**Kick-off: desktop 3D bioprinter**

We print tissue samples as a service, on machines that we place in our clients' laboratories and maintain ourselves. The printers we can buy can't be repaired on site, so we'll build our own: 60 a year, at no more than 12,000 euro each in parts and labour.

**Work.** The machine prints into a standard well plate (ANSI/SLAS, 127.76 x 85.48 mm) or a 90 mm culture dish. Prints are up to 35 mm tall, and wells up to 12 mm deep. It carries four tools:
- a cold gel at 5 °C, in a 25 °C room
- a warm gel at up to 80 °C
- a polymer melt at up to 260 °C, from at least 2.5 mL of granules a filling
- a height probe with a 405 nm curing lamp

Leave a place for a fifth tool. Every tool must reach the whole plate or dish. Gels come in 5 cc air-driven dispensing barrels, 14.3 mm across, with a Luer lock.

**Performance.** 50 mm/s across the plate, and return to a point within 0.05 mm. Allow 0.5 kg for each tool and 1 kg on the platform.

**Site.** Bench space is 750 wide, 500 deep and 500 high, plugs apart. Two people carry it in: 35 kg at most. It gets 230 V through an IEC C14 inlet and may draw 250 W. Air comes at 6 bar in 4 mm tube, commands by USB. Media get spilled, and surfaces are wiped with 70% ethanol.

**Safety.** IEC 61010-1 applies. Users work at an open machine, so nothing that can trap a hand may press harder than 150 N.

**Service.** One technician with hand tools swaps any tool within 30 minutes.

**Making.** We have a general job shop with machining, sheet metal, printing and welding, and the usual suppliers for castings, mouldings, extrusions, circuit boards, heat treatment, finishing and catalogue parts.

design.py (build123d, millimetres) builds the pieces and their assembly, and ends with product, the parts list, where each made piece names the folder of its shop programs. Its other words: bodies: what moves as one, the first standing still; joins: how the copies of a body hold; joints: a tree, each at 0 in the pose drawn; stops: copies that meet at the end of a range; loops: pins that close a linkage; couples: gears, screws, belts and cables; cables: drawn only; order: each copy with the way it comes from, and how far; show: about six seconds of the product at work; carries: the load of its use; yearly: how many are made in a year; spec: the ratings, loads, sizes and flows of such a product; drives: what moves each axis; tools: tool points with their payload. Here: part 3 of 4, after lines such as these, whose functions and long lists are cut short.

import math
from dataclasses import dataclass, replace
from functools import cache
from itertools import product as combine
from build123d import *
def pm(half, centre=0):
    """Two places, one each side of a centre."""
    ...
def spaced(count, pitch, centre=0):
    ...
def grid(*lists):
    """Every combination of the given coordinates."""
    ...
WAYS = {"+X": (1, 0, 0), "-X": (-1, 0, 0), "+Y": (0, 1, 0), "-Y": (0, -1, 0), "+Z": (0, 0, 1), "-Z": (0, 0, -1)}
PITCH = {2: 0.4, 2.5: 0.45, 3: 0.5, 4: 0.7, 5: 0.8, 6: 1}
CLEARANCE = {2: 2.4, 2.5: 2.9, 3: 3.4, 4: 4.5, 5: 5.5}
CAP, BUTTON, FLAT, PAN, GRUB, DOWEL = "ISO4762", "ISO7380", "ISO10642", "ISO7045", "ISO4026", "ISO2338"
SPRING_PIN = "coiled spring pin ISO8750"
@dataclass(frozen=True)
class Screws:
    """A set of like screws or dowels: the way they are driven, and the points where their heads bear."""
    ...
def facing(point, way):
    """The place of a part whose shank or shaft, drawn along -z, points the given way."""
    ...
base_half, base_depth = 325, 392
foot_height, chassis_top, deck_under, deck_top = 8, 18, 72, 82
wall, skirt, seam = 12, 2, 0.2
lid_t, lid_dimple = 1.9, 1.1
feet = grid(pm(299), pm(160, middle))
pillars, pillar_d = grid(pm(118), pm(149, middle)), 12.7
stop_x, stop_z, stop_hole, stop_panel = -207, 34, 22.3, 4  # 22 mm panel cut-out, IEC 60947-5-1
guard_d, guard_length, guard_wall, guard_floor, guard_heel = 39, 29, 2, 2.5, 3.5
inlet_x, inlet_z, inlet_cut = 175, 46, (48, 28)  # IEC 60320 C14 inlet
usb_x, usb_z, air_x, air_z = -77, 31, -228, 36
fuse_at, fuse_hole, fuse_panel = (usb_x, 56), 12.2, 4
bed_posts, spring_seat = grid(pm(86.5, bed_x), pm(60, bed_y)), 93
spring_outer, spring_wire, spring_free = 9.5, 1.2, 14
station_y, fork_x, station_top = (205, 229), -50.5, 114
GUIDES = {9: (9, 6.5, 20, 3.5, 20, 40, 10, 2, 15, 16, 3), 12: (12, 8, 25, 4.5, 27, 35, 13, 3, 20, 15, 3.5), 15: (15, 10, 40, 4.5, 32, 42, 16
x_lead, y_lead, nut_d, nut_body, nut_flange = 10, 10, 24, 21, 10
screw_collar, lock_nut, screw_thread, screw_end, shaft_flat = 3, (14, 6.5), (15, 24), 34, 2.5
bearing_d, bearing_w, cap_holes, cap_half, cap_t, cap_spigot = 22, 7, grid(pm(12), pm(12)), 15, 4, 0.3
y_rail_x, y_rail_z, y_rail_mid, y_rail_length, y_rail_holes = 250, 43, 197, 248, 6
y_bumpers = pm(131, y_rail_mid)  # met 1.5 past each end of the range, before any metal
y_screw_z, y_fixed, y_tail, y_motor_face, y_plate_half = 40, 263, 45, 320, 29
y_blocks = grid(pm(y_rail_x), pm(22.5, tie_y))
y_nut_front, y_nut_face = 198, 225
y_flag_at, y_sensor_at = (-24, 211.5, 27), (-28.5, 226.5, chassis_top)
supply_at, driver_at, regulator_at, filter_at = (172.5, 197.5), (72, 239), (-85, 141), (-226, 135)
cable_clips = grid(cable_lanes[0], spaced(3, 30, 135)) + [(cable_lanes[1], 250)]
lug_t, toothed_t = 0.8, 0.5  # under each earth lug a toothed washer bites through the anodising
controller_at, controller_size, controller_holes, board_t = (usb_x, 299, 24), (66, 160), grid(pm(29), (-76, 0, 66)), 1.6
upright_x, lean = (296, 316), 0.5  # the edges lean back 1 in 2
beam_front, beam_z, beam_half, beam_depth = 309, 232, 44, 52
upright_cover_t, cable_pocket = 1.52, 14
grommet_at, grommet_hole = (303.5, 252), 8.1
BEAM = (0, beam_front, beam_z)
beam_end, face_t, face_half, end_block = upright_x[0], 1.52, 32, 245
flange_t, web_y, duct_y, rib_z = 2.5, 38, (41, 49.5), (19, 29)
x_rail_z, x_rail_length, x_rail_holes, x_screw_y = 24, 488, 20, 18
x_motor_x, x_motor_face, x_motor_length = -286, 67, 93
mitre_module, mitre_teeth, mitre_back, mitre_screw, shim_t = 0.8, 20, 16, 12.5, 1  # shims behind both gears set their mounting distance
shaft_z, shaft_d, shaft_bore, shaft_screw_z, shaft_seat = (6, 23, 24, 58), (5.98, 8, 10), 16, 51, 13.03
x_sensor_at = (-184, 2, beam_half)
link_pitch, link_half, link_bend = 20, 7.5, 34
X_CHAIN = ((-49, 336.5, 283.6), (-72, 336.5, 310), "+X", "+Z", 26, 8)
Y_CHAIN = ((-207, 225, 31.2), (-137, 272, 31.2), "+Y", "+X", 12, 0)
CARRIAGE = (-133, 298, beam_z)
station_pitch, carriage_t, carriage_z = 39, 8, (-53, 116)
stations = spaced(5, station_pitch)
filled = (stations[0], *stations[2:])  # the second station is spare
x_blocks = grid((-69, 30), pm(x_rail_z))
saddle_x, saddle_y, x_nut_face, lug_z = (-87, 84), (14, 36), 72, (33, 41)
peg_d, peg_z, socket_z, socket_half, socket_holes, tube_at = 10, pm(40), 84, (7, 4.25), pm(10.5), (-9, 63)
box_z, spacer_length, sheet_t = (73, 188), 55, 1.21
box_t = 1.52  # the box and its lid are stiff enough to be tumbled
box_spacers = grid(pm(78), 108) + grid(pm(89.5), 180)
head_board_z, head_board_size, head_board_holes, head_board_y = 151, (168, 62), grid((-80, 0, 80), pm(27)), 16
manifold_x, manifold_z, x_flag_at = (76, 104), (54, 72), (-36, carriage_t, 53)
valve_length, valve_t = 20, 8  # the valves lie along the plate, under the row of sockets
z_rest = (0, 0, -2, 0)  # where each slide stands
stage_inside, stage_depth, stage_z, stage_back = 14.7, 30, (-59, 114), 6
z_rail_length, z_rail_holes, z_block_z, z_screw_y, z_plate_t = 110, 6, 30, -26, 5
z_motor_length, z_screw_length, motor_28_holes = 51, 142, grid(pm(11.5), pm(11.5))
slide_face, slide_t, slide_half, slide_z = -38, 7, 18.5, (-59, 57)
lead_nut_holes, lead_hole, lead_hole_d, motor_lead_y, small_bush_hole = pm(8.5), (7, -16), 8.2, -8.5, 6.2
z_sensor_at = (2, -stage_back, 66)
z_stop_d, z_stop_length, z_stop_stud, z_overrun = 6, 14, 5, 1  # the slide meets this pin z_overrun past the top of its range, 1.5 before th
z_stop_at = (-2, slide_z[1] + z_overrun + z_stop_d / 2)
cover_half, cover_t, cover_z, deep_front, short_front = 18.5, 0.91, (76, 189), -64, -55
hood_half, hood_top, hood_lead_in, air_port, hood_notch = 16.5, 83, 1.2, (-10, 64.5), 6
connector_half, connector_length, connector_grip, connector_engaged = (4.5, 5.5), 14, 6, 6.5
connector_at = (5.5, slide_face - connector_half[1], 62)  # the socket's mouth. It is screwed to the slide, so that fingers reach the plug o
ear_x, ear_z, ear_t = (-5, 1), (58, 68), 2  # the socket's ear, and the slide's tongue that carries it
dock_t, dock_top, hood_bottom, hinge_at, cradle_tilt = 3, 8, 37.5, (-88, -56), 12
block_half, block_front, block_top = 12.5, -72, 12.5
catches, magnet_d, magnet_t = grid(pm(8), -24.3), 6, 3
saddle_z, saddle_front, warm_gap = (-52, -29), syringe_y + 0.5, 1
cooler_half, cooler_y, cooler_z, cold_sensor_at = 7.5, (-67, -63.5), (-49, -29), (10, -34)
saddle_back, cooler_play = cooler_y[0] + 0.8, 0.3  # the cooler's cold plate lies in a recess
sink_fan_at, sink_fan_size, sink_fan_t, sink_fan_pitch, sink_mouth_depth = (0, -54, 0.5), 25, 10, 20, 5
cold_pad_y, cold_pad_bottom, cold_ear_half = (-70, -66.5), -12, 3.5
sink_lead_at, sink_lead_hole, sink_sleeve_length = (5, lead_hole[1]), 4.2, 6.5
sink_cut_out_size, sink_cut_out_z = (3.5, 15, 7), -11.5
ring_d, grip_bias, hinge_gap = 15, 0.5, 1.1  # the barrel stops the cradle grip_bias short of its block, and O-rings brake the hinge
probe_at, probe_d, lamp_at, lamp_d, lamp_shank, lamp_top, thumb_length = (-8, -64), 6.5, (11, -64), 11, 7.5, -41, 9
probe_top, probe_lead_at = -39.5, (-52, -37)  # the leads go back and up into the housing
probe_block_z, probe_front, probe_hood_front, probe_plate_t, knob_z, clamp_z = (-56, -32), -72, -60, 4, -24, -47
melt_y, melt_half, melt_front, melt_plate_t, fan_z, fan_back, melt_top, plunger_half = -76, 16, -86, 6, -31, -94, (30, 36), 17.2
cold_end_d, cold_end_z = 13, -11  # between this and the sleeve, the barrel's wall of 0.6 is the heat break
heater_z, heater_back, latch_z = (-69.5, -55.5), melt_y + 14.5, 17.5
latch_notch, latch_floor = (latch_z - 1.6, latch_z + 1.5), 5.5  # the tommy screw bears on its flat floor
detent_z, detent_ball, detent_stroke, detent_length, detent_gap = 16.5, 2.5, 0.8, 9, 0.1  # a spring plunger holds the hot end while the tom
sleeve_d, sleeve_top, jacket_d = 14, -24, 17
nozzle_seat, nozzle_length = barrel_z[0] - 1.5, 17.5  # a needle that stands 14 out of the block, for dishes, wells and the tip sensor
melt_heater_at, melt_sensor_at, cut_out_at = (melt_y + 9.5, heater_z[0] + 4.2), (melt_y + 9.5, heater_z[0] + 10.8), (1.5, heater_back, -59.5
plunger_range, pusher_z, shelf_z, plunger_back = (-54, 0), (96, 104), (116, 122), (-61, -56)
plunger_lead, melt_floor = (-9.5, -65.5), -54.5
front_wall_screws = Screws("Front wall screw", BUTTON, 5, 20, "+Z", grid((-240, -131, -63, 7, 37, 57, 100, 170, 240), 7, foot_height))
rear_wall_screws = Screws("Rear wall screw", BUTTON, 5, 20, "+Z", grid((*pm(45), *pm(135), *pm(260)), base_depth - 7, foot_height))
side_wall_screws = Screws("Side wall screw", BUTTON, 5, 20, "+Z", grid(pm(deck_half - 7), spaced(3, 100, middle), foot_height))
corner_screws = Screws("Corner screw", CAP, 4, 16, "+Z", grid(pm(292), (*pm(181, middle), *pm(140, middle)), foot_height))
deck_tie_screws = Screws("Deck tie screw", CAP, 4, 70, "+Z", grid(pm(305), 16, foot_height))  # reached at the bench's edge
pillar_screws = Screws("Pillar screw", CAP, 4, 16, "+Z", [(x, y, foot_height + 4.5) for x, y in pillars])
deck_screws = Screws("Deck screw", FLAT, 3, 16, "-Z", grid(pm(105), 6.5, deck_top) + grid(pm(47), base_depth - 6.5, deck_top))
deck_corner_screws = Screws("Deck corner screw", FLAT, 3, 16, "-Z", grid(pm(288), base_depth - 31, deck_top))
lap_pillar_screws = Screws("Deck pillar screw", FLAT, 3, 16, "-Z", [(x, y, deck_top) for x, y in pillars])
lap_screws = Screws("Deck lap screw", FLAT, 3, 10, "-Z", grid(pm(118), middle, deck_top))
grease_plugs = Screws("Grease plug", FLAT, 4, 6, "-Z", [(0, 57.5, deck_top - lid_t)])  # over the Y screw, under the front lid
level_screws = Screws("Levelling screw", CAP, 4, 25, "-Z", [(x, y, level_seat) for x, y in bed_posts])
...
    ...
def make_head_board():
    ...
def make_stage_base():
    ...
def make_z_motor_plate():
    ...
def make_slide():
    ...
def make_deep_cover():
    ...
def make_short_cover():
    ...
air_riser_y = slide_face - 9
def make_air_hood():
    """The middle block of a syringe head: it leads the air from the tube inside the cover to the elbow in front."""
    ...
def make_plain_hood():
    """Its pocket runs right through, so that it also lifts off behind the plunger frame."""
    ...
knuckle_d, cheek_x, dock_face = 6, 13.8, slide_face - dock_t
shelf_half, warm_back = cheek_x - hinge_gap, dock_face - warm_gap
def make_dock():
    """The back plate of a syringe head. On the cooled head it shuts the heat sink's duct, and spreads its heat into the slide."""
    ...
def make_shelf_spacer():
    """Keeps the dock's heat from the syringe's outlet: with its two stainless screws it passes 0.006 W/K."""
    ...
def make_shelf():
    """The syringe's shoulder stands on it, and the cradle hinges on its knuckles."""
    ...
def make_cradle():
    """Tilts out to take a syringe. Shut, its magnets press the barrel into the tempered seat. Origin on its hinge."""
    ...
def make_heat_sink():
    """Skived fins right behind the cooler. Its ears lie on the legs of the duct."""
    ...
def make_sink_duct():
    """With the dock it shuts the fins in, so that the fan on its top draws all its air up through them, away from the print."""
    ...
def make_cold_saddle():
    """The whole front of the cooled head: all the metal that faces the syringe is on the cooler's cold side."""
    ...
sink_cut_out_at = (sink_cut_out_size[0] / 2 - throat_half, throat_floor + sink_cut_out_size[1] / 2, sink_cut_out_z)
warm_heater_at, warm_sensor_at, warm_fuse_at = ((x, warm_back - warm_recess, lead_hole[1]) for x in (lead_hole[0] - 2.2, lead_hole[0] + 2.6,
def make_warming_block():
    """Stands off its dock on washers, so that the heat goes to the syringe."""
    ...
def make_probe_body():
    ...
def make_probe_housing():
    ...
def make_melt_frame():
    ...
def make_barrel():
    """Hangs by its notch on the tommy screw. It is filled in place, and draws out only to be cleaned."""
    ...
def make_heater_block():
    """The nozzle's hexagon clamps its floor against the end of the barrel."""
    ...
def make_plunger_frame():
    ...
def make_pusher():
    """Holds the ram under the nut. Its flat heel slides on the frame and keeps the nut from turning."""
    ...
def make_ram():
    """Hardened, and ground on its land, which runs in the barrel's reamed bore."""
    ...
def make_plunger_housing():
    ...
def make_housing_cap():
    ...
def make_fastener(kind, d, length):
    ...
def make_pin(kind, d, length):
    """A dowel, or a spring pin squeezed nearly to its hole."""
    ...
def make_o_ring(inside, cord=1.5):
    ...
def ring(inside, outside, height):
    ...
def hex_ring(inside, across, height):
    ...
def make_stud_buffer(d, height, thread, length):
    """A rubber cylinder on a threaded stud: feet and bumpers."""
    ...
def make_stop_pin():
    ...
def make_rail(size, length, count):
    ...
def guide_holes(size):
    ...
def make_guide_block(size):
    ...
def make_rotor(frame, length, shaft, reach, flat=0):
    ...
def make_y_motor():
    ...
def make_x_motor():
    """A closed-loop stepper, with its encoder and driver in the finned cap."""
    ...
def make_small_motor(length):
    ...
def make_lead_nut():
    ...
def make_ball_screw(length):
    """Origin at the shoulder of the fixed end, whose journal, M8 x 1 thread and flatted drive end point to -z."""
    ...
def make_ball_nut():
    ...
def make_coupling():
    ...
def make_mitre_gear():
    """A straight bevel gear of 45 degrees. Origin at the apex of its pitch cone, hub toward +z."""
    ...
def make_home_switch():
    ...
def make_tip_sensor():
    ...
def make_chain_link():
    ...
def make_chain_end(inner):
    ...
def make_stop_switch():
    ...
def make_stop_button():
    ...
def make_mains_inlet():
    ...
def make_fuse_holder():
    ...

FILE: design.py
def make_cable_clip():
    with BuildPart() as clip:
        block(pm(3.8), pm(6), (0, 1))
        block(pm(3.8), pm(2), (0, 12.6), 1, "Y")
        pocket(pm(2.8), pm(2), (1, 11.6), 2, "Y")
    return clip.part


def make_supply():
    with BuildPart() as supply:
        block(pm(57.5), pm(107.5), (0, 30))
        pocket(pm(56), (92, 108), (16, 30))  # terminals
        for x in spaced(10, 9.5):
            block(pm(0.6, x), (93, 106), (16, 20))
        bore("Z", (28, 30), (0, -50), 56)  # fan
        bore("Z", (0, 4.5), grid(pm(25), pm(75)), 4)
    return supply.part


def make_y_driver():
    with BuildPart() as driver:
        block(pm(37.5), pm(59), (0, 3))
        block((-27, 37.5), pm(51), (3, 34))
        block((-37.5, -27), pm(45), (10, 24))  # terminals
        for y in spaced(9, 10):
            pocket((10, 37.5), pm(3, y), (28, 34))
        bore("Z", (0, 3), grid(0, pm(56)), CLEARANCE[4])
    return driver.part


def make_regulator():
    with BuildPart() as regulator:
        block(pm(25), pm(41), (0, 15), 2)
        rod("Y", (-46, -41), grid(pm(12), 7.5), 9)  # ports
        rod("Y", (41, 49), (0, 7.5), 8)  # M8 plug
        bore("Z", (0, 15), [(-18, -25), (18, 25)], CLEARANCE[3])
    return regulator.part


def make_air_filter():
    with BuildPart() as strainer:
        block((-6, 19), pm(12), (0, 2.5), 2)
        block(pm(6), pm(6), (2.5, 8))
        rod("Y", pm(20), (0, 14), 16)
        rod("Y", pm(28), (0, 14), 10)
        bore("Z", (0, 2.5), grid(14, pm(8)), CLEARANCE[3])
    return strainer.part


def make_push_fitting():
    with BuildPart() as fitting:
        hexagon((0, 6), 8)
        turned([(0, -4), (2.5, -4), (2.5, 0), (3.9, 0), (3.9, 14), (0, 14)])
        bore("Z", (-4, 14), (0, 0), 2.5)
        bore("Z", (4, 14), (0, 0), 4)
    return fitting.part


inlet_elbow_way = Vector(0.45, 0.55, 0.7).normalized()


def make_inlet_elbow():
    with BuildPart() as elbow:
        hexagon((0, 3.5), 8)
        turned([(0, -4), (2.5, -4), (2.5, 0), (3.5, 0), (3.5, 8), (0, 8)])
        turned([(0, -4), (3, -4), (4.5, -2), (4.5, 3), (6.3, 4), (6.3, 13), (4.5, 13), (4.5, 15), (2, 15), (2, 6), (0, 6)], [Plane((0, 0, 9), z_dir=inlet_elbow_way).location])
    return elbow.part


def make_barb():
    with BuildPart() as barb:
        hexagon((0, 3), 7)
        turned([(0.8, -4), (2.5, -4), (2.5, 0), (1.3, 0), (1.3, 6), (1.7, 6), (1.2, 9), (0.8, 9)])
        bore("Z", (-4, 9), (0, 0), 1.6)
    return barb.part


def make_air_elbow():
    with BuildPart() as elbow:
        turned([(0, -4), (2.5, -4), (2.5, 0), (5, 0), (5, 9), (4.2, 9.5), (4.2, 16.5), (3.6, 17), (0, 17)])
        turned([(0, 0), (1.5, 0), (1.5, 10), (2, 10), (1.3, 15), (0, 15)], [facing((0, 0, 13), "-Y")])
        bore("Z", (-4, 14), (0, 0), 2)
        bore("Y", (0, 15), (0, 13), 1.5)
    return elbow.part


port_y, port_z, outlet_y = carriage_t + 7.5, sum(manifold_z) / 2, carriage_t + 12
valve_end, valve_z = manifold_x[0] - valve_length, pm(4.75, port_z)


def make_manifold():
    y = (carriage_t, carriage_t + 15)
    with BuildPart() as manifold:
        block(manifold_x, y, manifold_z)
        for z in valve_z:
            block((valve_end, manifold_x[0]), (y[0] + 0.5, y[0] + 0.5 + valve_t), pm(valve_t / 2, z), 1, "X")
        rod("X", (manifold_x[0] - 4, manifold_x[0]), grid(outlet_y, valve_z), 5.5)
        bore("X", (manifold_x[1] - 5, manifold_x[1]), (port_y, port_z), 5)
        clear(manifold_screws)
    return manifold.part


def make_socket():
    with BuildPart() as socket:
        block(pm(socket_half[0]), pm(socket_half[1]), (-carriage_t, 6), 1.7)
        block(pm(13), pm(5.5), (0, 2), 1)
        pocket(pm(5.8), pm(3), (-carriage_t, -2))
        bore("Z", (0, 2), grid(socket_holes, 0), CLEARANCE[2])
    return socket.part


def make_plug():
    flange = -carriage_t - stage_back
    with BuildPart() as plug:
        block(pm(5.75), pm(2.95), (-carriage_t, -2.5))
        block(pm(socket_half[0]), pm(socket_half[1]), (flange - 3, -carriage_t), 3)
        block(pm(13), pm(5.5), (flange - 2, flange), 1)
        bore("Z", (flange - 2, flange), grid(socket_holes, 0), CLEARANCE[2])
    return plug.part


def make_head_socket():
    with BuildPart() as socket:
        block(pm(connector_half[0]), pm(connector_half[1]), (0, connector_length))
        pocket(pm(connector_half[0] - 1), pm(connector_half[1] - 1), (0, connector_engaged + 0.5))
        block([x - connector_at[0] for x in ear_x], (connector_half[1] - ear_t, connector_half[1]), [z - connector_at[2] for z in ear_z])
        clear(head_socket_screws.seen_from(connector_at))
    return socket.part


def make_head_plug():
    """It stays with its head, behind the lead bush. Its crimped contacts pass that bush singly, and latch into the housing."""
    with BuildPart() as plug:
        block(pm(connector_half[0] - 0.3), pm(connector_half[1] - 0.3), (-connector_grip, 0), 1)
        block(pm(connector_half[0] - 1.05), pm(connector_half[1] - 1.05), (0, connector_engaged))
    return plug.part


def make_standoff():
    with BuildPart() as standoff:
        hexagon((0, 6), 5.5)
        rod("Z", (-6, 0), (0, 0), 3)
        bore("Z", (1.2, 6), (0, 0), 3)
    return standoff.part


def make_earth_lug():
    with BuildPart() as lug:
        rod("Z", (0, lug_t), (0, 0), 9)
        block((-14, 0), pm(2), (0, lug_t))
        rod("X", (-16, -8), (0, 2), 3.8)
        bore("Z", (0, lug_t), (0, 0), 4.3)
    return lug.part


def make_grommet():
    r, wall_t = grommet_hole / 2, beam_depth - duct_y[1]
    with BuildPart() as grommet:
        turned([(2.5, -wall_t - 2), (r, -wall_t - 2), (r + 0.8, -wall_t), (r, -wall_t), (r, 0), (6, 0), (6, 2), (3.5, 3), (3.2, 9), (2.5, 9)])
    return grommet.part


def make_duct_bush():
    """Lines the mouth of the beam's upper duct."""
    x, (front, back), (low, top) = (-beam_end, 10 - beam_end), duct_y, beam_ducts[2]
    with BuildPart() as bush:
        block(x, (front - 0.1, back + 0.1), (low - 0.1, top + 0.1), 0.3, "X")
        pocket(x, (front + 0.9, back - 0.9), (low + 0.9, top - 0.9), 1, "X")
    return bush.part


def make_thumb_screw():
    with BuildPart() as screw:
        turned([(0, -thumb_length), (1.5, -thumb_length), (1.5, 0), (5.2, 0), (5.2, 2.5), (4.7, 3), (0, 3)])
        pocket(pm(0.5), pm(6), (2, 3))
    return screw.part


def make_tommy_screw():
    with BuildPart() as screw:
        turned([(0, -9), (1.5, -9), (1.5, 0), (2.5, 0), (2.5, 5), (0, 5)])
        rod("Y", (-8, 11), (0, 2.5), 2.4)
        rod("Y", (-9, -6), (0, 2.5), 3.6)
    return screw.part


def make_spring_plunger():
    r = detent_ball / 2
    with BuildPart() as plunger:
        turned([(0, 0), (1.6, 0), (2, 0.4), (2, detent_length), (0, detent_length)])
        with Locations((0, 0, r - detent_stroke)):
            Sphere(r)
        hexagon((detent_length - 2, detent_length), 2, CUT)
    return plunger.part


def make_cooler():
    with BuildPart() as cooler:
        block(pm(cooler_half), cooler_y, cooler_z)
    return cooler.part


def make_cold_pad():
    with BuildPart() as pad:
        block(pm(block_half), cold_pad_y, (cold_pad_bottom, block_top))
    return pad.part


def make_sink_cut_out():
    """A bimetal switch in a flat can."""
    with BuildPart() as cut_out:
        block(*(pm(size / 2) for size in sink_cut_out_size), 1, "Y")
    return cut_out.part


def make_cut_out():
    """A disc thermostat on a stud."""
    with BuildPart() as cut_out:
        turned([(0, -4), (2, -4), (2, 0), (8, 0), (8, 3.5), (7.3, 3.5), (7.3, 10.5), (0, 10.5)])
        for x in pm(4):
            block(pm(0.4, x), pm(2.4), (10.5, 15))
    return cut_out.part


def make_probe():
    with BuildPart() as probe:
        turned([(1.8, -69), (2.6, -69), (2.6, -65), (probe_d / 2, -64.5), (probe_d / 2, probe_top), (0, probe_top), (0, -55), (1.8, -55)])
    return probe.part


def make_stylus():
    with BuildPart() as stylus:
        turned([(0, -85.5), (1, -85.3), (1.75, -84), (1.75, -57), (0, -57)])
    return stylus.part


def make_lamp():
    with BuildPart() as lamp:
        turned([(0, -67), (3.5, -67), (4, -69), (lamp_d / 2 - 0.7, -69), (lamp_d / 2, -68.3), (lamp_d / 2, probe_block_z[0]), (lamp_shank / 2, probe_block_z[0]), (lamp_shank / 2, lamp_top), (0, lamp_top)])
        rod("Z", (lamp_top, lamp_top + 2), grid(pm(2), 0), 1.2)
    return lamp.part


def make_nozzle():
    tip = nozzle_length
    with BuildPart() as nozzle:
        hexagon((0, 3), 7)
        turned([(0, -7.5), (3, -7.5), (3, 0), (1.25, 0), (1.25, tip - 4), (0.4, tip), (0, tip)])
        turned([(0, -7.5), (2, -7.5), (0.7, -5), (0.7, tip - 4), (0.2, tip - 0.8), (0.2, tip), (0, tip)], mode=CUT)
    return nozzle.part


def make_fan(size, depth, pitch, screw):
    r, hub = size / 2, size / 4
    with BuildPart(mode=Mode.PRIVATE) as blade:
        prism("X", (hub - 1.5, 0.84 * r), [(-0.2 * r, 2), (1 - 0.2 * r, 2), (0.2 * r, depth - 1.5), (0.2 * r - 1, depth - 1.5)])
    with BuildPart() as fan:
        block(pm(r), pm(r), (0, depth), 2.5)
        bore("Z", (0, depth), (0, 0), size - 2)
        bore("Z", (0, depth), grid(pm(pitch / 2), pm(pitch / 2)), CLEARANCE[screw])
        block(pm(r - 0.5), pm(1), (0, 1.5))
        block(pm(1), pm(r - 0.5), (0, 1.5))
        rod("Z", (0, depth - 1), (0, 0), 2 * hub)
        with PolarLocations(0, 7):
            add(blade.part)
    return fan.part


def make_fan_guard():
    wire, rise = 1.2, 1.6
    with BuildPart() as guard:
        with Locations((0, 0, rise)):
            Torus(11, wire / 2 + 0.05)
            Torus(6, wire / 2 + 0.05)
        for sign in (-1, 1):
            prism("Z", (0, wire), [(-11.2, sign * 12), (-12, sign * 11.2), (0, sign * 1.3, 3), (12, sign * 11.2), (11.2, sign * 12), (0, sign * 2.8, 2)])
        rod("Z", (0, wire), grid(pm(12), pm(12)), 5.8)
        bore("Z", (0, wire), grid(pm(12), pm(12)), CLEARANCE[3])
    return guard.part


# ================================================================ Drag chains
@cache
def chain_bends(chain, travel=0):
    """The bend at each pivot when the moving end has travelled so far: the links lie flat, curl at their stops, and run straight to the end."""
    start, end, along, curl, count, _ = chain
    gap = Vector(end) - Vector(start)
    goal = complex(gap.dot(Vector(WAYS[along])) + travel, gap.dot(Vector(WAYS[curl])))
    bends = lambda first, last: [link_bend * max(0, min(k + 1, last) - max(k, first)) for k in range(count)]
    miss = lambda first, last: chain_pivots(bends(first, last))[-1][0] - goal
    level = lambda first: root(lambda last: -miss(first, last).imag, first + 150 / link_bend, first + 230 / link_bend)
    first = root(lambda first: miss(first, level(first)).real, 0, count - 6)
    return bends(first, level(first))


def root(rising, low, high):
    """Where a rising function passes zero, by halving."""
    for _ in range(28):
        half = (low + high) / 2
        low, high = (low, half) if rising(half) > 0 else (half, high)
    return half


def chain_pivots(bends):
    """Each pivot's place in the chain's plane, and the heading of the link that starts there."""
    point, heading, pivots = 0j, 0, []
    for bend in bends:
        heading += bend
        pivots.append((point, heading))
        point += link_pitch * complex(math.cos(math.radians(heading)), math.sin(math.radians(heading)))
    return [*pivots, (point, 180)]


def chain_places(chain):
    """The places of the fixed end, of every link, and of the moving end."""
    frame = Plane(chain[0], x_dir=WAYS[chain[2]], z_dir=WAYS[chain[3]]).location
    return [frame, *(frame * Pos(p.real, 0, p.imag) * Rot(0, -heading, 0) for p, heading in chain_pivots(chain_bends(chain)))]


# ================================================================ Assembly
along_x = lambda point: Plane(point, x_dir=(1, 0, 0), z_dir=(0, -1, 0)).location
along_y = lambda point: Plane(point, x_dir=(0, 1, 0), z_dir=(0, 0, 1)).location
along_z = lambda point: Plane(point, x_dir=(0, 0, 1), z_dir=(0, -1, 0)).location
half_turn, beam, carriage = Pos(0, base_depth) * Rot(0, 0, 180), Pos(BEAM), Pos(CARRIAGE)
stages = [carriage * Pos(x, 0, 0) for x in filled]
slides = [stage * Pos(0, 0, z) for stage, z in zip(stages, z_rest)]
melt, syringes, probe = slides[0], slides[1:3], slides[3]
cradles = [head * Pos(0, *hinge_at) * Rot(cradle_tilt, 0, 0) for head in syringes]
z_motors = [stage * Pos(0, z_screw_y, z_motor_face) for stage in stages]
screw_ends = [facing((0, y_fixed, y_screw_z), "+Y"), beam * facing((-end_block, x_screw_y, 0), "-X")]
thrust_places = [end * Pos(0, 0, -k * bearing_w) for end in screw_ends for k in (1, 2)]
tail_places = [screw_ends[0] * Pos(0, 0, y_fixed - y_tail), screw_ends[1] * Pos(0, 0, 2 * end_block)]
mitre, y_motor = beam * Pos(x_motor_x, x_screw_y, 0), facing((0, y_motor_face, y_screw_z), "-Y")
stop_place = facing((stop_x, -guard_floor, stop_z), "+Y")
bush_places = [*(s * Pos(0, motor_lead_y, stage_z[1]) for s in stages), *(s * facing((tube_at[0], 0, tube_at[1]), "+Y") for s in stages[1:3]),
               melt * Pos(*plunger_lead, melt_top[0])]
earths = earth_screws.places + wall_earth_screws.places + deck_earth_screws.places
x_chain, y_chain = chain_places(X_CHAIN), chain_places(Y_CHAIN)


def at(places, piece):
    return [place * piece for place in places]


def fitted(screws, frames=(Pos(),)):
    """A set of screws in each frame."""
    size = screws.kind, screws.d, screws.length
    screw = Pos(0, 0, -screws.length) * make_pin(*size) if screws.kind in (DOWEL, SPRING_PIN) else make_fastener(*size)
    return [frame * place * screw for frame in frames for place in screws.places]


if __name__ == "__main__":
    chain_link = make_chain_link()
    assembly = Compound(children=[
        Pos() * make_chassis(),  # Chassis-1
        Pos() * make_front_wall(),  # Front wall-1
        Pos() * make_rear_wall(),  # Rear wall-1
        Pos() * make_centre_deck(),  # Centre deck-1
        Pos() * make_left_deck(),  # Left deck-1
        Pos() * make_right_deck(),  # Right deck-1
        *at([Pos(), half_turn], make_side_wall()),  # Side wall
        *at([Pos(), half_turn], make_right_corner()),  # Right corner
        *at([Pos(), half_turn], make_left_corner()),  # Left corner
        Pos(0, 0, deck_top - lid_t) * make_front_lid(),  # Front lid-1
        Pos(0, 0, deck_top - lid_t) * make_left_lid(),  # Left lid-1
        Pos(0, 0, deck_top - lid_t) * make_right_lid(),  # Right lid-1
        Pos(0, 0, deck_top - lid_t) * make_rear_lid(),  # Rear lid-1
        *at([Pos(x, y, chassis_top) for x, y in pillars], make_pillar()),  # Pillar
        *at([facing((x, y, foot_height), "+Z") for x, y in feet], make_stud_buffer(28, foot_height, 6, 9)),  # Foot
        facing((stop_x, 0, stop_z), "+Y") * make_stop_guard(),  # Stop guard-1
        stop_place * make_stop_switch(),  # Stop switch-1
        stop_place * make_stop_button(),  # Stop button-1
        facing((stop_x, stop_panel, stop_z), "-Y") * ring(22, 28, 9),  # Stop nut-1
        Pos() * make_platform_frame(),  # Platform frame-1
        Pos() * make_platform_plate(),  # Platform plate-1
        Pos() * make_tip_station(),  # Tip station-1
        *at([Pos(x, y, deck_top) for x, y in bed_posts], make_levelling_spring()),  # Levelling spring
        Pos(fork_x, sum(station_y) / 2, 100) * make_tip_sensor(),  # Tip sensor-1
        facing((inlet_x, base_depth, inlet_z), "-Y") * make_mains_inlet(),  # Mains inlet-1
        facing((fuse_at[0], base_depth, fuse_at[1]), "-Y") * make_fuse_holder(),  # Fuse holder-1
        facing((fuse_at[0], base_depth - fuse_panel, fuse_at[1]), "+Y") * hex_ring(12, 14, 3),  # Fuse nut-1
        *at([Pos(x, y, chassis_top) for x, y in cable_clips], make_cable_clip()),  # Cable clip
        *at([facing((air_x, base_depth, air_z), "-Y"), facing((air_x, base_depth - wall, air_z), "+Y")], make_push_fitting()),  # Air fitting
        Pos(*supply_at, chassis_top) * make_supply(),  # Supply-1
        Pos(*driver_at, chassis_top) * make_y_driver(),  # Y driver-1
        Pos(*regulator_at, chassis_top) * make_regulator(),  # Regulator-1
        Pos(*filter_at, chassis_top) * make_air_filter(),  # Air filter-1
        *at([place * Pos(0, 0, -lug_t) for place in earths], make_earth_lug()),  # Earth lug
        *at([place * Pos(0, 0, -lug_t - toothed_t) for place in earths], ring(4.3, 8, toothed_t)),  # Earth washer
        facing((-grommet_at[0], upright_back, grommet_at[1]), "-Y") * make_grommet(),  # Grommet-1
        Pos(controller_at) * make_controller_board(),  # Controller board-1
        *at(controller_posts.places, make_standoff()),  # Controller standoff
        *at([Pos(y_rail_x, 0, 0), Pos(-y_rail_x, 0, 0)], make_rail_bearer()),  # Rail bearer
        *at([along_y((x, y_rail_mid, y_rail_z)) for x in pm(y_rail_x)], make_rail(15, y_rail_length, y_rail_holes)),  # Y rail
        *at([along_y((x, y, y_rail_z)) for x, y in y_blocks], make_guide_block(15)),  # Y block
        *at([Pos(x, y, y_rail_z) for x, y in grid(pm(y_rail_x), y_bumpers)], make_stud_buffer(12, 14, 4, 6)),  # Y bumper
        Pos() * make_y_bearing_block(),  # Y bearing block-1
        Pos() * make_y_tail_block(),  # Y tail block-1
        Pos() * make_y_motor_plate(),  # Y motor plate-1
        Pos() * make_y_nut_block(),  # Y nut block-1
        Pos() * make_cross_tie(),  # Cross tie-1
        *at(screw_ends, make_bearing_cap()),  # Bearing cap
        screw_ends[0] * make_ball_screw(y_fixed - y_tail),  # Y ball screw-1
        screw_ends[1] * make_ball_screw(2 * end_block),  # X ball screw-1
        facing((0, y_nut_face, y_screw_z), "-Y") * make_ball_nut(),  # Y ball nut-1
        carriage * facing((x_nut_face, carriage_screw_y, 0), "-X") * Rot(0, 0, 90) * make_ball_nut(),  # X ball nut-1
        *at(thrust_places, ring(13.1, bearing_d, bearing_w)),  # Thrust bearing
        *at(thrust_places, ring(8, 12.5, bearing_w)),  # Thrust bearing ring
        *at(tail_places, ring(13.1, bearing_d, bearing_w)),  # Tail bearing
        *at(tail_places, ring(8, 12.5, bearing_w)),  # Tail bearing ring
        *at([end * Pos(0, 0, -2 * bearing_w - screw_collar) for end in screw_ends], ring(8.05, 12, screw_collar)),  # Screw collar
        *at([end * Pos(0, 0, -2 * bearing_w - screw_collar - lock_nut[1]) for end in screw_ends], hex_ring(8, *lock_nut)),  # Lock nut
        facing((0, y_fixed + screw_thread[1], y_screw_z), "-Y") * make_coupling(),  # Coupling-1
        y_motor * make_y_motor(),  # Y motor-1
        y_motor * make_rotor(56.4, 56, 6.35, 21),  # Y rotor-1
        *at([along_y(y_sensor_at), beam * Pos(x_sensor_at), *(s * Plane(z_sensor_at, x_dir=(0, 0, -1), z_dir=(0, -1, 0)).location for s in stages)], make_home_switch()),  # Home switch
        *at([along_y(y_flag_at), carriage * Pos(x_flag_at) * Pos(0, 0, sheet_t) * Rot(0, 180, 0)], make_home_flag()),  # Home flag
        *at([Pos(fixed_post), Pos(moving_post) * Rot(0, 180, 0)], make_chain_post()),  # Chain post
        *at([y_chain[0], x_chain[0]], make_chain_end(False)),  # Chain anchor
        *at([y_chain[-1], x_chain[-1]], make_chain_end(True)),  # Chain tail
        *at(y_chain[1:-1], chain_link),  # Y link
        *at(x_chain[1:-1], chain_link),  # X link
        Pos() * make_right_upright(),  # Right upright-1
        Pos() * make_left_upright(),  # Left upright-1
        *at([Pos(upright_x[0], 0, 0), Pos(-upright_x[0] - upright_cover_t, 0, 0)], make_upright_cover()),  # Upright cover
        beam * make_beam(),  # Beam-1
        beam * make_drive_block(),  # Drive block-1
        beam * make_tail_block(),  # Tail block-1
        beam * make_face_cover(),  # Face cover-1
        beam * make_x_motor_bracket(),  # X motor bracket-1
        beam * make_duct_bush(),  # Duct bush-1
        *at([beam * along_x((0, web_y, z)) for z in pm(x_rail_z)], make_rail(12, x_rail_length, x_rail_holes)),  # X rail
        *at([carriage * along_x((x, saddle_y[1] + GUIDES[12][6], z)) for x, z in x_blocks], make_guide_block(12)),  # X block
        *at([beam * facing((sign * end_block, y, z), way) for sign, way in ((-1, "-X"), (1, "+X")) for y, z in x_bumpers], make_stud_buffer(10, 5, 4, 5)),  # X bumper
        mitre * Pos(0, 0, x_motor_face) * make_x_motor(),  # X motor-1
        mitre * Pos(0, 0, x_motor_face) * Rot(0, 0, 180) * make_rotor(42, 48, 5, 24, 18),  # X rotor-1
        mitre * make_drive_shaft(),  # Drive shaft-1
        mitre * Pos(0, 0, shaft_z[1] - 5) * ring(8.7, 13, 5),  # Shaft bearing-1
        mitre * Pos(0, 0, shaft_z[1] - 5) * ring(6, 8.2, 5),  # Shaft bearing ring-1
        *at([mitre, mitre * Rot(0, 90, 0)], make_mitre_gear()),  # Mitre gear
        *at([mitre * turn * Pos(0, 0, mitre_back + k * shim_t) for turn, k in ((Rot(), 0), (Rot(), 1), (Rot(0, 90, 0), 0))], ring(6.1, 8, shim_t)),  # Gear shim
        carriage * make_saddle(),  # Saddle-1
        carriage * make_carriage_plate(),  # Carriage plate-1
        carriage * make_carriage_box(),  # Carriage box-1
        carriage * make_box_lid(),  # Box lid-1
        carriage * make_chain_bracket(),  # Chain bracket-1
        carriage * make_manifold(),  # Manifold-1
        carriage * facing((manifold_x[1], port_y, port_z), "-X") * make_inlet_elbow(),  # Inlet elbow-1
        carriage * facing((0, head_board_y, head_board_z), "-Y") * make_head_board(),  # Head board-1
        *at([carriage * facing((u, carriage_t, head_board_z + v), "-Y") for u, v in head_board_holes], ring(3, 4.2, head_board_y - carriage_t)),  # Board standoff
        *at([carriage * facing((x, carriage_t + box_t, z), "-Y") for x, z in box_spacers], hex_ring(3, 5.5, spacer_length)),  # Box spacer
        *at([carriage * facing((x, carriage_t, socket_z), "-Y") for x in stations], make_socket()),  # Socket
        *at([s * facing((0, carriage_t, socket_z), "-Y") for s in stages], make_plug()),  # Plug
        *at(stages, make_stage_base()),  # Stage base
        *at(stages, make_z_motor_plate()),  # Z motor plate
        *at([s * along_z((0, -stage_back, 0)) for s in stages], make_rail(9, z_rail_length, z_rail_holes)),  # Z rail
        *at([s * along_z((0, -stage_back, z_block_z)) for s in slides], make_guide_block(9)),  # Z block
        *at([s * facing((z_stop_at[0], -stage_back, z_stop_at[1]), "+Y") for s in stages], make_stop_pin()),  # Z stop
        *at(z_motors, make_small_motor(z_motor_length)),  # Z motor
        *at(z_motors, make_rotor(28, z_motor_length, 6, z_screw_length)),  # Z lead screw
        *at([s * Pos(0, z_screw_y, slide_z[1]) for s in slides], make_lead_nut()),  # Z nut
        *at(slides, make_slide()),  # Slide
        melt * facing((lead_hole[0], slide_face - melt_plate_t, lead_hole[1]), "-Y") * ring(6.5, lead_hole_d + 0.3, melt_plate_t),  # Melt lead bush-1
        *at([s * facing((lead_hole[0], dock_face, lead_hole[1]), "-Y") for s in syringes], ring(6.5, lead_hole_d + 0.3, dock_t)),  # Head lead bush
        probe * facing((lead_hole[0], slide_face - probe_plate_t, lead_hole[1]), "-Y") * ring(6.5, lead_hole_d + 0.3, probe_plate_t),  # Probe lead bush-1

        syringes[0] * facing((sink_lead_at[0], cooler_y[1], sink_lead_at[1]), "-Y") * ring(3.4, sink_lead_hole + 0.2, sink_sleeve_length),  # Sink lead sleeve-1
        *at([s * Pos(connector_at) for s in slides], make_head_socket()),  # Head socket
        *at([s * Pos(connector_at) for s in slides], make_head_plug()),  # Head plug
        *at(bush_places, ring(4.2, small_bush_hole + 0.3, 6)),  # Small bush
        *at(stages[::3], make_short_cover()),  # Short cover
        *at(stages[1:3], make_deep_cover()),  # Deep cover
        *at(slides[::3], make_plain_hood()),  # Plain hood
        *at(syringes, make_air_hood()),  # Air hood
        *at([s * facing((air_port[0], deep_front + 2 + hood_notch, air_port[1]), "+Y") for s in syringes], make_air_elbow()),  # Air elbow
        *at([s * Pos(air_port[0], air_riser_y, hood_top) for s in syringes], make_barb()),  # Barb
        *at(syringes, make_dock()),  # Dock
        *at(syringes, make_shelf_spacer()),  # Shelf spacer
        *at(syringes, make_shelf()),  # Shelf
        *at(cradles, make_cradle()),  # Cradle
        *at([s * facing((x, *hinge_at), "+X") for s in syringes for x in pm(shelf_half + hinge_gap / 2)], make_o_ring(3)),  # Hinge ring
        *at([syringes[1] * facing((x, dock_face, z), "+Y") for x, _, z in block_screws.seats], ring(2.7, 5, warm_gap)),  # Warming washer
        *at([c * facing((x, block_front - hinge_at[0] - magnet_t - 0.1, z - hinge_at[1]), "-Y") for c in cradles for x, z in catches], ring(0, magnet_d, magnet_t)),  # Cradle magnet
        *at([s * facing((x, block_front + magnet_t + 0.1, z), "+Y") for s in syringes for x, z in catches], ring(0, magnet_d, magnet_t)),  # Catch magnet
        syringes[0] * make_heat_sink(),  # Heat sink-1
        syringes[0] * make_sink_duct(),  # Sink duct-1
        syringes[0] * Pos(sink_cut_out_at) * make_sink_cut_out(),  # Sink thermostat-1
        syringes[0] * make_cold_saddle(),  # Cold saddle-1
        syringes[0] * make_cooler(),  # Cooler-1
        syringes[0] * make_cold_pad(),  # Cold pad-1
        syringes[0] * Pos(sink_fan_at) * make_fan(sink_fan_size, sink_fan_t, sink_fan_pitch, 2),  # Sink fan-1
        syringes[1] * make_warming_block(),  # Warming block-1
        melt * facing((-10, *melt_heater_at), "-X") * ring(0, 4, 20),  # Heater-1
        syringes[1] * facing(warm_heater_at, "+Y") * ring(0, 4, 20),  # Warming heater-1
        syringes[1] * facing(warm_fuse_at, "+Y") * ring(0, 4, 11),  # Thermal fuse-1
        melt * facing(cut_out_at, "-Y") * make_cut_out(),  # Thermostat-1
        *at([melt * facing((-11, *melt_sensor_at), "-X"), syringes[0] * facing((cold_sensor_at[0], saddle_back, cold_sensor_at[1]), "+Y"), syringes[1] * facing(warm_sensor_at, "+Y")], ring(0, 2, 8)),  # Thermistor
        probe * make_probe_body(),  # Probe body-1
        probe * make_probe_housing(),  # Probe housing-1
        probe * Pos(*probe_at) * make_probe(),  # Probe-1
        probe * Pos(*probe_at) * make_stylus(),  # Stylus-1
        probe * Pos(*lamp_at) * make_lamp(),  # Lamp-1
        *at([probe * facing((0, probe_hood_front, knob_z), "+Y"), probe * facing((lamp_at[0] + lamp_shank / 2 + thumb_length, lamp_at[1], clamp_z), "-X")], make_thumb_screw()),  # Thumb screw
        melt * make_melt_frame(),  # Melt frame-1
        melt * make_heater_block(),  # Heater block-1
        melt * make_plunger_frame(),  # Plunger frame-1
        melt * make_pusher(),  # Pusher-1
        melt * make_plunger_housing(),  # Plunger housing-1
        melt * make_housing_cap(),  # Housing cap-1
        melt * Pos(0, melt_y) * make_barrel(),  # Barrel-1
        melt * Pos(0, melt_y, pusher_z[1]) * make_ram(),  # Ram-1
        melt * facing((-cold_end_d / 2 - detent_gap, melt_y, detent_z), "+X") * make_spring_plunger(),  # Barrel detent-1
        melt * Pos(0, melt_y, heater_z[1]) * ring(sleeve_d + 0.1, jacket_d, sleeve_top - heater_z[1]),  # Sleeve jacket-1
        melt * facing((0, melt_y, nozzle_seat), "+Z") * make_nozzle(),  # Nozzle-1
        melt * facing((0, melt_y - latch_floor - 9, latch_z), "+Y") * Rot(0, 0, 20) * make_tommy_screw(),  # Tommy screw-1
        melt * facing((0, fan_back, fan_z), "+Y") * make_fan(30, 10, 24, 3),  # Fan-1
        melt * facing((0, fan_back - 10, fan_z), "+Y") * make_fan_guard(),  # Fan guard-1
        melt * Pos(0, melt_y, shelf_z[1]) * Rot(0, 0, 90) * make_small_motor(32),  # Plunger motor-1
        melt * Pos(0, melt_y, shelf_z[1]) * make_rotor(28, 32, 6, 72),  # Plunger screw-1
        melt * Pos(0, melt_y, pusher_z[1] + 3.5) * Rot(180, 0, 0) * make_lead_nut(),  # Plunger nut-1
        *fitted(front_wall_screws),  # Front wall screw
        *fitted(rear_wall_screws),  # Rear wall screw
        *fitted(side_wall_screws),  # Side wall screw
        *fitted(corner_screws),  # Corner screw
        *fitted(deck_tie_screws),  # Deck tie screw
        *fitted(pillar_screws),  # Pillar screw
        *fitted(deck_screws),  # Deck screw
        *fitted(deck_corner_screws),  # Deck corner screw
        *fitted(lap_pillar_screws),  # Deck pillar screw
        *fitted(lap_screws),  # Deck lap screw
        *fitted(grease_plugs),  # Grease plug
        *fitted(level_screws),  # Levelling screw
        *fitted(plate_screws),  # Platform screw
        *fitted(station_screws),  # Tip station screw
        *fitted(fork_screws),  # Tip sensor screw
        *fitted(bearer_screws),  # Bearer screw
        *fitted(bearer_dowels),  # Bearer dowel
        *fitted(y_support_dowels),  # Y support dowel
        *fitted(y_rail_screws),  # Y rail screw
        *fitted(y_block_screws),  # Y block screw
        *fitted(y_support_screws),  # Y support screw
        *fitted(y_plate_screws),  # Y motor plate screw
        *fitted(y_motor_screws),  # Y motor screw
        *fitted(y_cap_screws),  # Y cap screw
        *fitted(y_nut_screws),  # Y nut screw
        *fitted(nut_block_screws),  # Nut block screw
        *fitted(y_flag_screws),  # Y flag screw
        *fitted(y_sensor_screws),  # Y sensor screw
        *fitted(supply_screws),  # Supply screw
        *fitted(driver_screws),  # Driver screw
        *fitted(regulator_screws),  # Regulator screw
        *fitted(filter_screws),  # Filter screw
        *fitted(earth_screws),  # Earth screw
        *fitted(wall_earth_screws),  # Wall earth screw
        *fitted(deck_earth_screws),  # Deck earth screw
        *fitted(controller_screws),  # Controller screw
        *fitted(inlet_screws),  # Inlet screw
        *fitted(fixed_post_screws),  # Fixed post screw
        *fitted(moving_post_screws),  # Moving post screw
        *fitted(y_anchor_screws),  # Y anchor screw
        *fitted(y_tail_screws),  # Y tail screw
        *fitted(foot_screws),  # Upright foot screw
        *fitted(foot_dowels),  # Upright foot dowel
        *fitted(upright_screws[0]),  # Right upright screw
        *fitted(upright_screws[1]),  # Left upright screw
        *fitted(upright_dowels[0]),  # Right upright dowel
        *fitted(upright_dowels[1]),  # Left upright dowel
        *fitted(upright_cover_screws[0]),  # Right cover screw
        *fitted(upright_cover_screws[1]),  # Left cover screw
        *fitted(x_rail_screws, [beam]),  # X rail screw
        *fitted(end_block_screws, [beam]),  # End block screw
        *fitted(face_screws, [beam]),  # Face cover screw
        *fitted(x_cap_screws, [beam]),  # X cap screw
        *fitted(x_motor_screws, [beam]),  # X motor screw
        *fitted(bracket_screws, [beam]),  # Motor bracket screw
        *fitted(shaft_screws, [beam]),  # Shaft set screw
        *fitted(upper_gear_screws, [beam]),  # Pinion set screw
        *fitted(lower_gear_screws, [beam]),  # Wheel set screw
        *fitted(x_sensor_screws, [beam]),  # X sensor screw
        *fitted(x_anchor_screws, [beam]),  # X anchor screw
        *fitted(x_block_screws, [carriage]),  # X block screw
        *fitted(x_nut_screws, [carriage]),  # X nut screw
        *fitted(carriage_screws, [carriage]),  # Carriage screw
        *fitted(carriage_dowels, [carriage]),  # Carriage dowel
        *fitted(x_flag_screws, [carriage]),  # X flag screw
        *fitted(manifold_screws, [carriage]),  # Manifold screw
        *fitted(socket_screws, [carriage]),  # Socket screw
        *fitted(lower_box_screws, [carriage]),  # Lower box screw
        *fitted(upper_box_screws, [carriage]),  # Upper box screw
        *fitted(box_lid_screws, [carriage]),  # Box lid screw
        *fitted(head_board_screws, [carriage]),  # Head board screw
        *fitted(chain_bracket_screws, [carriage]),  # Chain bracket screw
        *fitted(x_tail_screws, [carriage]),  # X tail screw
        *fitted(lower_stage_screws, stages),  # Lower stage screw
        *fitted(upper_stage_screws, stages),  # Upper stage screw
        *fitted(plug_screws, stages),  # Plug screw
        *fitted(z_rail_screws, stages),  # Z rail screw
        *fitted(z_sensor_screws, stages),  # Z sensor screw
        *fitted(z_plate_screws, stages),  # Z motor plate screw
        *fitted(z_motor_screws, stages),  # Z motor screw
        *fitted(head_cover_screws, stages),  # Head cover screw
        *fitted(z_block_screws, slides),  # Z block screw
        *fitted(z_nut_screws, slides),  # Z nut screw
        *fitted(head_socket_screws, slides),  # Head socket screw
        *fitted(plain_hood_screws, slides[::3]),  # Plain hood screw
        *fitted(air_hood_screws, syringes),  # Air hood screw
        *fitted(dock_screws, syringes),  # Dock screw
        *fitted(shelf_screws, syringes),  # Shelf screw
        *fitted(sink_duct_screws, syringes[:1]),  # Sink duct screw
        *fitted(block_screws, syringes[1:]),  # Tempering block screw
        *fitted(hinge_pins[0], syringes),  # Right hinge pin
        *fitted(hinge_pins[1], syringes),  # Left hinge pin
        *fitted(cold_saddle_screws, syringes[:1]),  # Cold saddle screw
        *fitted(sink_fan_screws, syringes[:1]),  # Sink fan screw
        *fitted(probe_front_screws, [probe]),  # Probe block screw
        *fitted(probe_back_screws, [probe]),  # Probe plate screw
        *fitted(probe_set_screws, [probe]),  # Probe set screw
        *fitted(melt_screws, [melt]),  # Melt frame screw
        *fitted(fan_screws, [melt]),  # Fan screw
        *fitted(heater_screws, [melt]),  # Heater block set screw
        *fitted(cartridge_screws, [melt]),  # Cartridge set screw
        *fitted(thermistor_screws, [melt]),  # Thermistor set screw
        *fitted(plunger_frame_screws, [melt]),  # Plunger frame screw
        *fitted(plunger_motor_screws, [melt]),  # Plunger motor screw
        *fitted(plunger_nut_screws, [melt]),  # Plunger nut screw
        *fitted(housing_screws, [melt]),  # Housing screw
        *fitted(housing_side_screws, [melt]),  # Housing side screw
        *fitted(housing_cap_screws, [melt]),  # Housing cap screw
    ])

# ================================================================ Product
ALU, SHEET, STEEL, SATIN = "aluminium 6061-T6", "aluminium 5052-H32", "stainless steel 303", "anodised aluminium"
MILLED = ["Chassis", "Front wall", "Rear wall", "Side wall", "Right corner", "Left corner", "Centre deck", "Left deck", "Right deck", "Pillar", "Stop guard", "Platform plate", "Tip station",
          "Rail bearer", "Y bearing block", "Y tail block", "Y motor plate", "Bearing cap", "Y nut block", "Cross tie", "Chain post", "Right upright", "Left upright", "Drive block",
          "Tail block", "X motor bracket", "Saddle", "Carriage plate", "Chain bracket", "Stage base", "Z motor plate", "Slide", "Air hood", "Plain hood", "Dock", "Shelf", "Sink duct", "Cold saddle",
          "Warming block", "Probe body", "Probe housing", "Melt frame", "Plunger frame"]
FOLDED = ["Front lid", "Left lid", "Right lid", "Rear lid", "Home flag", "Upright cover", "Face cover", "Carriage box", "Box lid", "Deep cover", "Short cover", "Plunger housing", "Housing cap"]
MADE = {**{name: (ALU, SATIN) for name in MILLED}, **{name: (SHEET, SATIN) for name in FOLDED}, "Beam": ("aluminium 6063-T6", SATIN), "Heat sink": ("aluminium 6063-T6", SATIN),
        "Platform frame": ("acetal (POM)", "white plastic"), "Pusher": ("acetal (POM)", "black plastic"), "Shelf spacer": ("acetal (POM)", "white plastic"),
        "Cradle": ("PA12", "white plastic"), "Heater block": ("brass C360", "brass"),
        "Drive shaft": (STEEL, "stainless steel"), "Barrel": (STEEL, "stainless steel"), "Ram": ("stainless steel 420", "stainless steel"),
        "Controller board": ("FR4", "green plastic"), "Head board": ("FR4", "green plastic")}
SCREWS = [s for v in list(globals().values()) for s in (v if isinstance(v, list) else [v]) if isinstance(s, Screws) and s.kind not in ("hex", SPRING_PIN)]


def bought(name, material, finish, grams=None, threads=()):
    return {"bought": name, "material": material, "finish": finish, **({"grams": grams} if grams else {}), **({"threads": list(threads)} if threads else {})}


def thread(d, start, end, male=False, pitch=None):
    """A thread between two points, or between two heights on the z axis."""
    start, end = (list(p) if isinstance(p, tuple) else [0, 0, p] for p in (start, end))
    return {"male": male, "d": d, "pitch": pitch or PITCH[d], "from": start, "to": end}


def face_threads(d, holes, depth):
    return [thread(d, (x, y, 0), (x, y, depth)) for x, y in holes]


def guide(size, axis, length, rail_grams, block_grams):
    name = f"linear guide MGN{size}{'H' if size == 9 else 'C'}, rail {length} long"
    return {f"{axis} rail": bought(name, "steel", "steel", rail_grams), f"{axis} block": bought(name, "steel", "steel", block_grams, [thread(3, *hole) for hole in guide_holes(size)])}


def ball_screw(axis, lead, length, grams):
    name = f"ball screw 12{lead:02} C5, {length} long, with its nut"
    return {f"{axis} ball screw": bought(name, "steel", "steel", grams, [thread(8, -screw_thread[0], -screw_thread[1], True, 1)]), f"{axis} ball nut": bought(name, "steel", "steel", 120)}


def small_motor(motor, screw, nut, name, grams):
    return {motor: bought(name, "steel", "black paint", grams, face_threads(2.5, motor_28_holes, 4)), screw: bought(name, "stainless steel", "stainless steel"), nut: bought(name, "acetal (POM)", "black plastic")}


M5_PORT, CHAIN = [thread(5, 0, -4, True)], "drag chain 10 x 15, R35, pitch 20"
Y_MOTOR, X_MOTOR = "closed-loop stepper motor NEMA 23, 56 long with its encoder, 0.55 N m, 2 A", "closed-loop stepper motor NEMA 17 with encoder and CAN driver, current limit and alarm output, 24 V 2 A, 0.5 N m"
STOP, PROBE, THRUST = "emergency stop switch 22 mm, two NC contacts, twist to release", "touch probe 6.5 mm, NC contact", "angular contact ball bearing 708A, 8 x 22 x 7"
BOUGHT = {
    **guide(15, "Y", y_rail_length, 263, 59), **guide(12, "X", x_rail_length, 317, 34), **guide(9, "Z", z_rail_length, 42, 26),
    **ball_screw("Y", y_lead, y_fixed - y_tail + 43, 205), **ball_screw("X", x_lead, 2 * end_block + 43, 445),
    **small_motor("Z motor", "Z lead screw", "Z nut", "stepper motor NEMA 11 x 51, 0.12 N m, 0.67 A, with Tr6 x 1 lead screw and preloaded nut", 140),
    **small_motor("Plunger motor", "Plunger screw", "Plunger nut", "stepper motor NEMA 11 x 32, 0.06 N m, 0.67 A, with Tr6 x 1 lead screw and nut", 85),
    "Y motor": bought(Y_MOTOR, "steel", "black paint", 400), "Y rotor": bought(Y_MOTOR, "steel", "steel", 150),
    "X motor": bought(X_MOTOR, "steel", "black paint", 400, face_threads(3, grid(pm(15.5), pm(15.5)), 5)), "X rotor": bought(X_MOTOR, "steel", "steel", 100),
    "Coupling": bought("beam coupling 19 x 24, clamp hubs 6 and 6.35", "aluminium", "aluminium"),
    "Mitre gear": bought("mitre gear, module 0.8, 20 teeth, hardened", "steel", "blackened steel", None, [thread(3, (0, -6.5, mitre_screw), (0, -3, mitre_screw))]),
    "Gear shim": bought("ground shim ring 6 x 8 x 1", "steel", "steel"),
    "Thrust bearing": bought(THRUST, "steel", "steel", 8), "Thrust bearing ring": bought(THRUST, "steel", "steel", 4),
    "Tail bearing": {"bought": "BEARING 608"}, "Tail bearing ring": {"bought": "BEARING 608"}, "Shaft bearing": {"bought": "BEARING 686"}, "Shaft bearing ring": {"bought": "BEARING 686"},
    "Screw collar": bought("ground spacer ring 8 x 12 x 3", "steel", "steel"), "Lock nut": bought("self-locking bearing nut M8 x 1", "steel", "blackened steel", None, [thread(8, 0, lock_nut[1], pitch=1)]),
    "Levelling spring": bought(f"compression spring {spring_outer} x {spring_wire}, free length {spring_free}, 8 N/mm", "stainless steel", "stainless steel"),
    "Foot": bought("rubber foot 28 x 8 with M6 stud", "rubber", "black rubber", 10, [thread(6, 0, -9, True)]),
    "Y bumper": bought("stop pin 12 x 14, rubber on a steel core, with M4 stud", "rubber", "black rubber", 5, [thread(4, 0, -6, True)]),
    "X bumper": bought("rubber buffer 10 x 5 with M4 stud", "rubber", "black rubber", 2, [thread(4, 0, -5, True)]),
    "Z stop": bought(f"stop pin {z_stop_d} x {z_stop_length} with M4 stud and hexagon socket", "stainless steel", "stainless steel", None, [thread(4, 0, -z_stop_stud, True)]),
    "Stop switch": bought(STOP, "PA6", "#d9a520 plastic", 25, [thread(22, -2, -18, True, 1)]), "Stop button": bought(STOP, "aluminium", "#b0101e paint", 18),
    "Stop nut": bought("ring nut M22 x 1", "brass", "chrome", 8, [thread(22, 0, 9, pitch=1)]),
    "Mains inlet": bought("mains inlet IEC C14 with switch and fuse 4 A", "PA6", "black plastic", 35),
    "Fuse holder": bought("panel fuse holder M12 with fuse 5 x 20, T 10 A", "PA6", "black plastic", 8, [thread(12, -2, -12, True, 1)]),
    "Fuse nut": bought("panel nut M12 x 1", "PA6", "black plastic", None, [thread(12, 0, 3, pitch=1)]), "Cable clip": bought("self-adhesive cable clip for two 5 mm cables", "PA6", "white plastic"),
    "Supply": bought("power supply 230 V to 24 V 14.6 A 350 W with terminal cover, 215 x 115 x 30", "aluminium", "aluminium", 760, face_threads(4, grid(pm(25), pm(75)), 4.5)),
    "Y driver": bought("closed-loop stepper driver 24 V with current limit and alarm output, 118 x 75 x 34", "aluminium", "black paint", 280),
    "Regulator": bought("electronic air regulator 0 to 0.6 MPa, 24 V 3 W, 0 to 5 V input", "aluminium", "light grey paint", 100),
    "Air filter": bought("in-line air filter 5 um for 4 mm tube", "PC", "light grey plastic", 15),
    "Air fitting": bought("push-in fitting M5 for 4 mm tube", "brass", "chrome", None, M5_PORT), "Inlet elbow": bought("push-in swivel elbow M5 for 4 mm tube", "brass", "stainless steel", None, M5_PORT),
    "Barb": bought("barb fitting M5 for 4 mm tube", "brass", "chrome", None, M5_PORT), "Air elbow": bought("barb elbow M5 for the syringe's air hose", "brass", "stainless steel", None, M5_PORT),
    "Manifold": bought("valve manifold with two 3/2 solenoid valves 24 V 0.5 W", "aluminium", "aluminium", 60, [thread(5, (manifold_x[1], port_y, port_z), (manifold_x[1] - 5, port_y, port_z))]),
    "Earth lug": bought("ring terminal M4 for one wire of 1 to 1.5 mm2", "copper", "tin"), "Earth washer": bought("toothed lock washer DIN 6797 M4", "stainless steel", "stainless steel"),
    "Grommet": bought("strain relief grommet for 5 mm cable", "rubber", "black rubber"),
    "Duct bush": bought("push-in cable bush 8.5 x 12.5 x 10", "silicone", "black rubber"),
    "Head lead bush": bought("push-in cable bush 6.5 x 8.5 x 3", "silicone", "black rubber"), "Melt lead bush": bought("push-in cable bush 6.5 x 8.5 x 6", "silicone", "black rubber"),
    "Probe lead bush": bought("push-in cable bush 6.5 x 8.5 x 4", "silicone", "black rubber"), "Sink lead sleeve": bought("cable sleeve 3.4 x 4.4 x 6.5", "silicone", "black rubber"),
    "Small bush": bought("push-in cable bush 4.2 x 6.5 x 6", "silicone", "black rubber"),
    "Controller standoff": bought("hexagon standoff M3 x 6, male and female", "brass", "brass", None, [thread(3, 0, -6, True), thread(3, 6, 1.2)]),
    "Board standoff": {"bought": "STANDOFF M3x8"}, "Box spacer": bought("hexagon spacer M3 x 55", "aluminium", "aluminium", None, [thread(3, 0, 12), thread(3, spacer_length, spacer_length - 12)]),
    "Home switch": bought("slotted photo sensor 5 to 24 V", "PBT", "light grey plastic", 3), "Tip sensor": bought("fork light barrier with crossed beams, 5 to 24 V", "PBT", "black plastic", 8),
    **{name: bought(CHAIN, "PA6", "black plastic") for name in ("Chain anchor", "Chain tail", "X link", "Y link")},
    "Socket": bought("keyed panel socket, 16 poles, 3 A", "PBT", "black plastic"), "Plug": bought("keyed panel plug, 16 poles, 3 A", "PBT", "black plastic"),
    **{name: bought("keyed latching connector, plug with crimp contacts and socket with mounting ear, 12 poles, 3 A", "PBT", "white plastic") for name in ("Head socket", "Head plug")},
    **{name: {"bought": f"MAGNET {magnet_d}x{magnet_t}"} for name in ("Cradle magnet", "Catch magnet")},  # grade N42SH, for the warming block
    "Hinge ring": {"bought": "ORING 3x1.5"},
    "Barrel detent": bought(f"spring plunger with ball M4 x {detent_length}, 8.5 to 14 N, stainless", "stainless steel", "stainless steel", None, [thread(4, 0.4, detent_length, True)]),
    **{pins.name: bought(f"{pins.kind} {pins.d} x {pins.length}", "stainless steel", "stainless steel") for pins in hinge_pins},

    "Cooler": bought("thermoelectric module 15 x 20 x 3.5, 47 couples, sealed, 5.7 V 3 A at most", "ceramic", "white plastic", 4),
    "Sink thermostat": bought("bimetal thermostat KSD9700, 15 x 7 x 3.5, NC, 5 A, cut-out at 60 C", "steel", "steel", 1),
    "Cold pad": bought("self-adhesive closed-cell foam tape, 25 wide, 3.5 thick", "foam", "black rubber"), "Sink fan": bought("fan 25 x 25 x 10, 24 V 1.2 W, 13000 rpm, 1.6 L/s, 55 Pa", "PBT", "black plastic", 7),
    "Warming heater": bought("cartridge heater 4 x 20, 24 V 15 W", "stainless steel", "stainless steel", 2), "Warming washer": bought("insulating washer 2.7 x 5 x 1", "PEEK", "beige plastic"),
    "Heater": bought("cartridge heater 4 x 20, 24 V 50 W", "stainless steel", "stainless steel", 2), "Thermistor": bought("thermistor NTC 100 k in a 2 x 8 sleeve", "stainless steel", "stainless steel"),
    "Thermal fuse": bought("thermal fuse 113 C 2 A in a 4 x 11 sleeve", "ceramic", "white plastic", 1),
    "Thermostat": bought("ceramic disc thermostat KSD301 with M4 stud, cut-out at 300 C", "ceramic", "white plastic", 7, [thread(4, 0, -4, True)]),
    "Sleeve jacket": bought("braided insulating sleeve 14 x 17", "glass fibre", "white plastic", 2),
    "Probe": bought(PROBE, "brass", "brass"), "Stylus": bought(PROBE, "stainless steel", "stainless steel"), "Lamp": bought("LED curing lamp 405 nm, 11 mm head on a 7.5 mm shank, 24 V 2 W", "aluminium", "black paint", 8),
    "Thumb screw": bought(f"slotted thumb screw M3 x {thumb_length}", "stainless steel", "stainless steel", None, [thread(3, 0, -thumb_length, True)]),
    "Tommy screw": bought("tommy screw M3 x 9", "stainless steel", "stainless steel", None, [thread(3, 0, -9, True)]),
    "Nozzle": bought("needle nozzle 0.4 mm, M6, 17.5 long", "brass", "brass", None, [thread(6, 0, -7.5, True)]),
    "Fan": bought("fan 30 x 30 x 10, 24 V 1.5 W", "PBT", "black plastic", 8), "Fan guard": bought("wire fan guard 30 mm", "steel", "chrome"),
}


def each(name, first=1, last=None):
    """The copies of a piece from one number to another."""
    return [f"{name}-{k}" for k in range(first, (last or first) + 1)]


def ones(*names):
    return [f"{name}-1" for name in names]


def pair(name, k):
    return each(name, 2 * k - 1, 2 * k)


def sets(*screws, number=1):
    """The copies of sets of screws; number tells which of several like sets."""
    return [copy for s in screws for copy in each(s.name, (number - 1) * len(s.seats) + 1, number * len(s.seats))]


def spot(frame, *point):
    return [round(v, 3) for v in (frame * Pos(*point)).position]


# ---------------------------------------------------------------- Bodies and joints
HEADS = range(1, 5)
lead_bushes, tube_bushes = ones("Melt lead bush") + each("Head lead bush", 1, 2) + ones("Probe lead bush"), {2: each("Small bush", 5), 3: each("Small bush", 6)}
stage_copies = lambda k: [f"{name}-{k}" for name in ("Stage base", "Z motor plate", "Z rail", "Z stop", "Z motor", "Plug", "Small bush")] + tube_bushes.get(k, []) + [f"Home switch-{k + 2}"] + sets(
    lower_stage_screws, upper_stage_screws, plug_screws, z_rail_screws, z_sensor_screws, z_plate_screws, z_motor_screws, head_cover_screws, number=k)
slide_copies = lambda k: [f"{name}-{k}" for name in ("Slide", "Z block", "Z nut", "Head socket", "Head plug")] + [lead_bushes[k - 1]] + sets(z_block_screws, z_nut_screws, head_socket_screws, number=k)
syringe_copies = lambda k: [f"{name}-{k}" for name in ("Air hood", "Air elbow", "Barb", "Dock", "Shelf spacer", "Shelf")] + [f"Thermistor-{k + 1}"] + pair("Catch magnet", k) + pair("Hinge ring", k) + sets(air_hood_screws, dock_screws, shelf_screws, *hinge_pins, number=k)
screw_copies = lambda k: pair("Thrust bearing ring", k) + [f"{name}-{k}" for name in ("Tail bearing ring", "Screw collar", "Lock nut")]
CHAINS = {"X link": (X_CHAIN, x_chain, "gantry", "carriage"), "Y link": (Y_CHAIN, y_chain, "base", "gantry")}
link_body = lambda name, k: f"{name} {k}" if k > CHAINS[name][0][5] else CHAINS[name][2]  # links that never lift count with what they lie on

bodies = {
    "base": ones("Chassis"),  # with the platform, which floats on its springs under the heads of its four levelling screws
    "gantry": ones("Cross tie", "Y nut block", "Y ball nut", "Home flag", "Chain tail", "Right upright", "Left upright", "Beam", "Drive block", "Tail block", "Face cover", "X motor bracket", "X motor", "Shaft bearing", "Grommet", "Duct bush")
    + ["Chain post-2", "Chain anchor-2", "Bearing cap-2", "Tail bearing-2", "Home switch-2"] + each("Y block", 1, 4) + each("Upright cover", 1, 2) + each("X rail", 1, 2) + each("X bumper", 1, 4)
    + each("Thrust bearing", 3, 4) + each("X link", 1, X_CHAIN[5])
    + sets(y_block_screws, y_nut_screws, nut_block_screws, y_flag_screws, moving_post_screws, y_tail_screws, foot_screws, foot_dowels, *upright_screws, *upright_dowels, *upright_cover_screws,
           x_rail_screws, end_block_screws, face_screws, x_cap_screws, x_motor_screws, bracket_screws, x_sensor_screws, x_anchor_screws),
    "carriage": ones("Saddle", "X ball nut", "Carriage plate", "Carriage box", "Box lid", "Chain bracket", "Manifold", "Inlet elbow", "Head board") + ["Home flag-2", "Chain tail-2"]
    + each("X block", 1, 4) + each("Board standoff", 1, 6) + each("Box spacer", 1, 4) + each("Socket", 1, 5) + each("Short cover", 1, 2) + each("Deep cover", 1, 2)
    + sets(x_block_screws, x_nut_screws, carriage_screws, carriage_dowels, x_flag_screws, manifold_screws, socket_screws, lower_box_screws, upper_box_screws, box_lid_screws,
           head_board_screws, chain_bracket_screws, x_tail_screws) + [copy for k in HEADS for copy in stage_copies(k)],
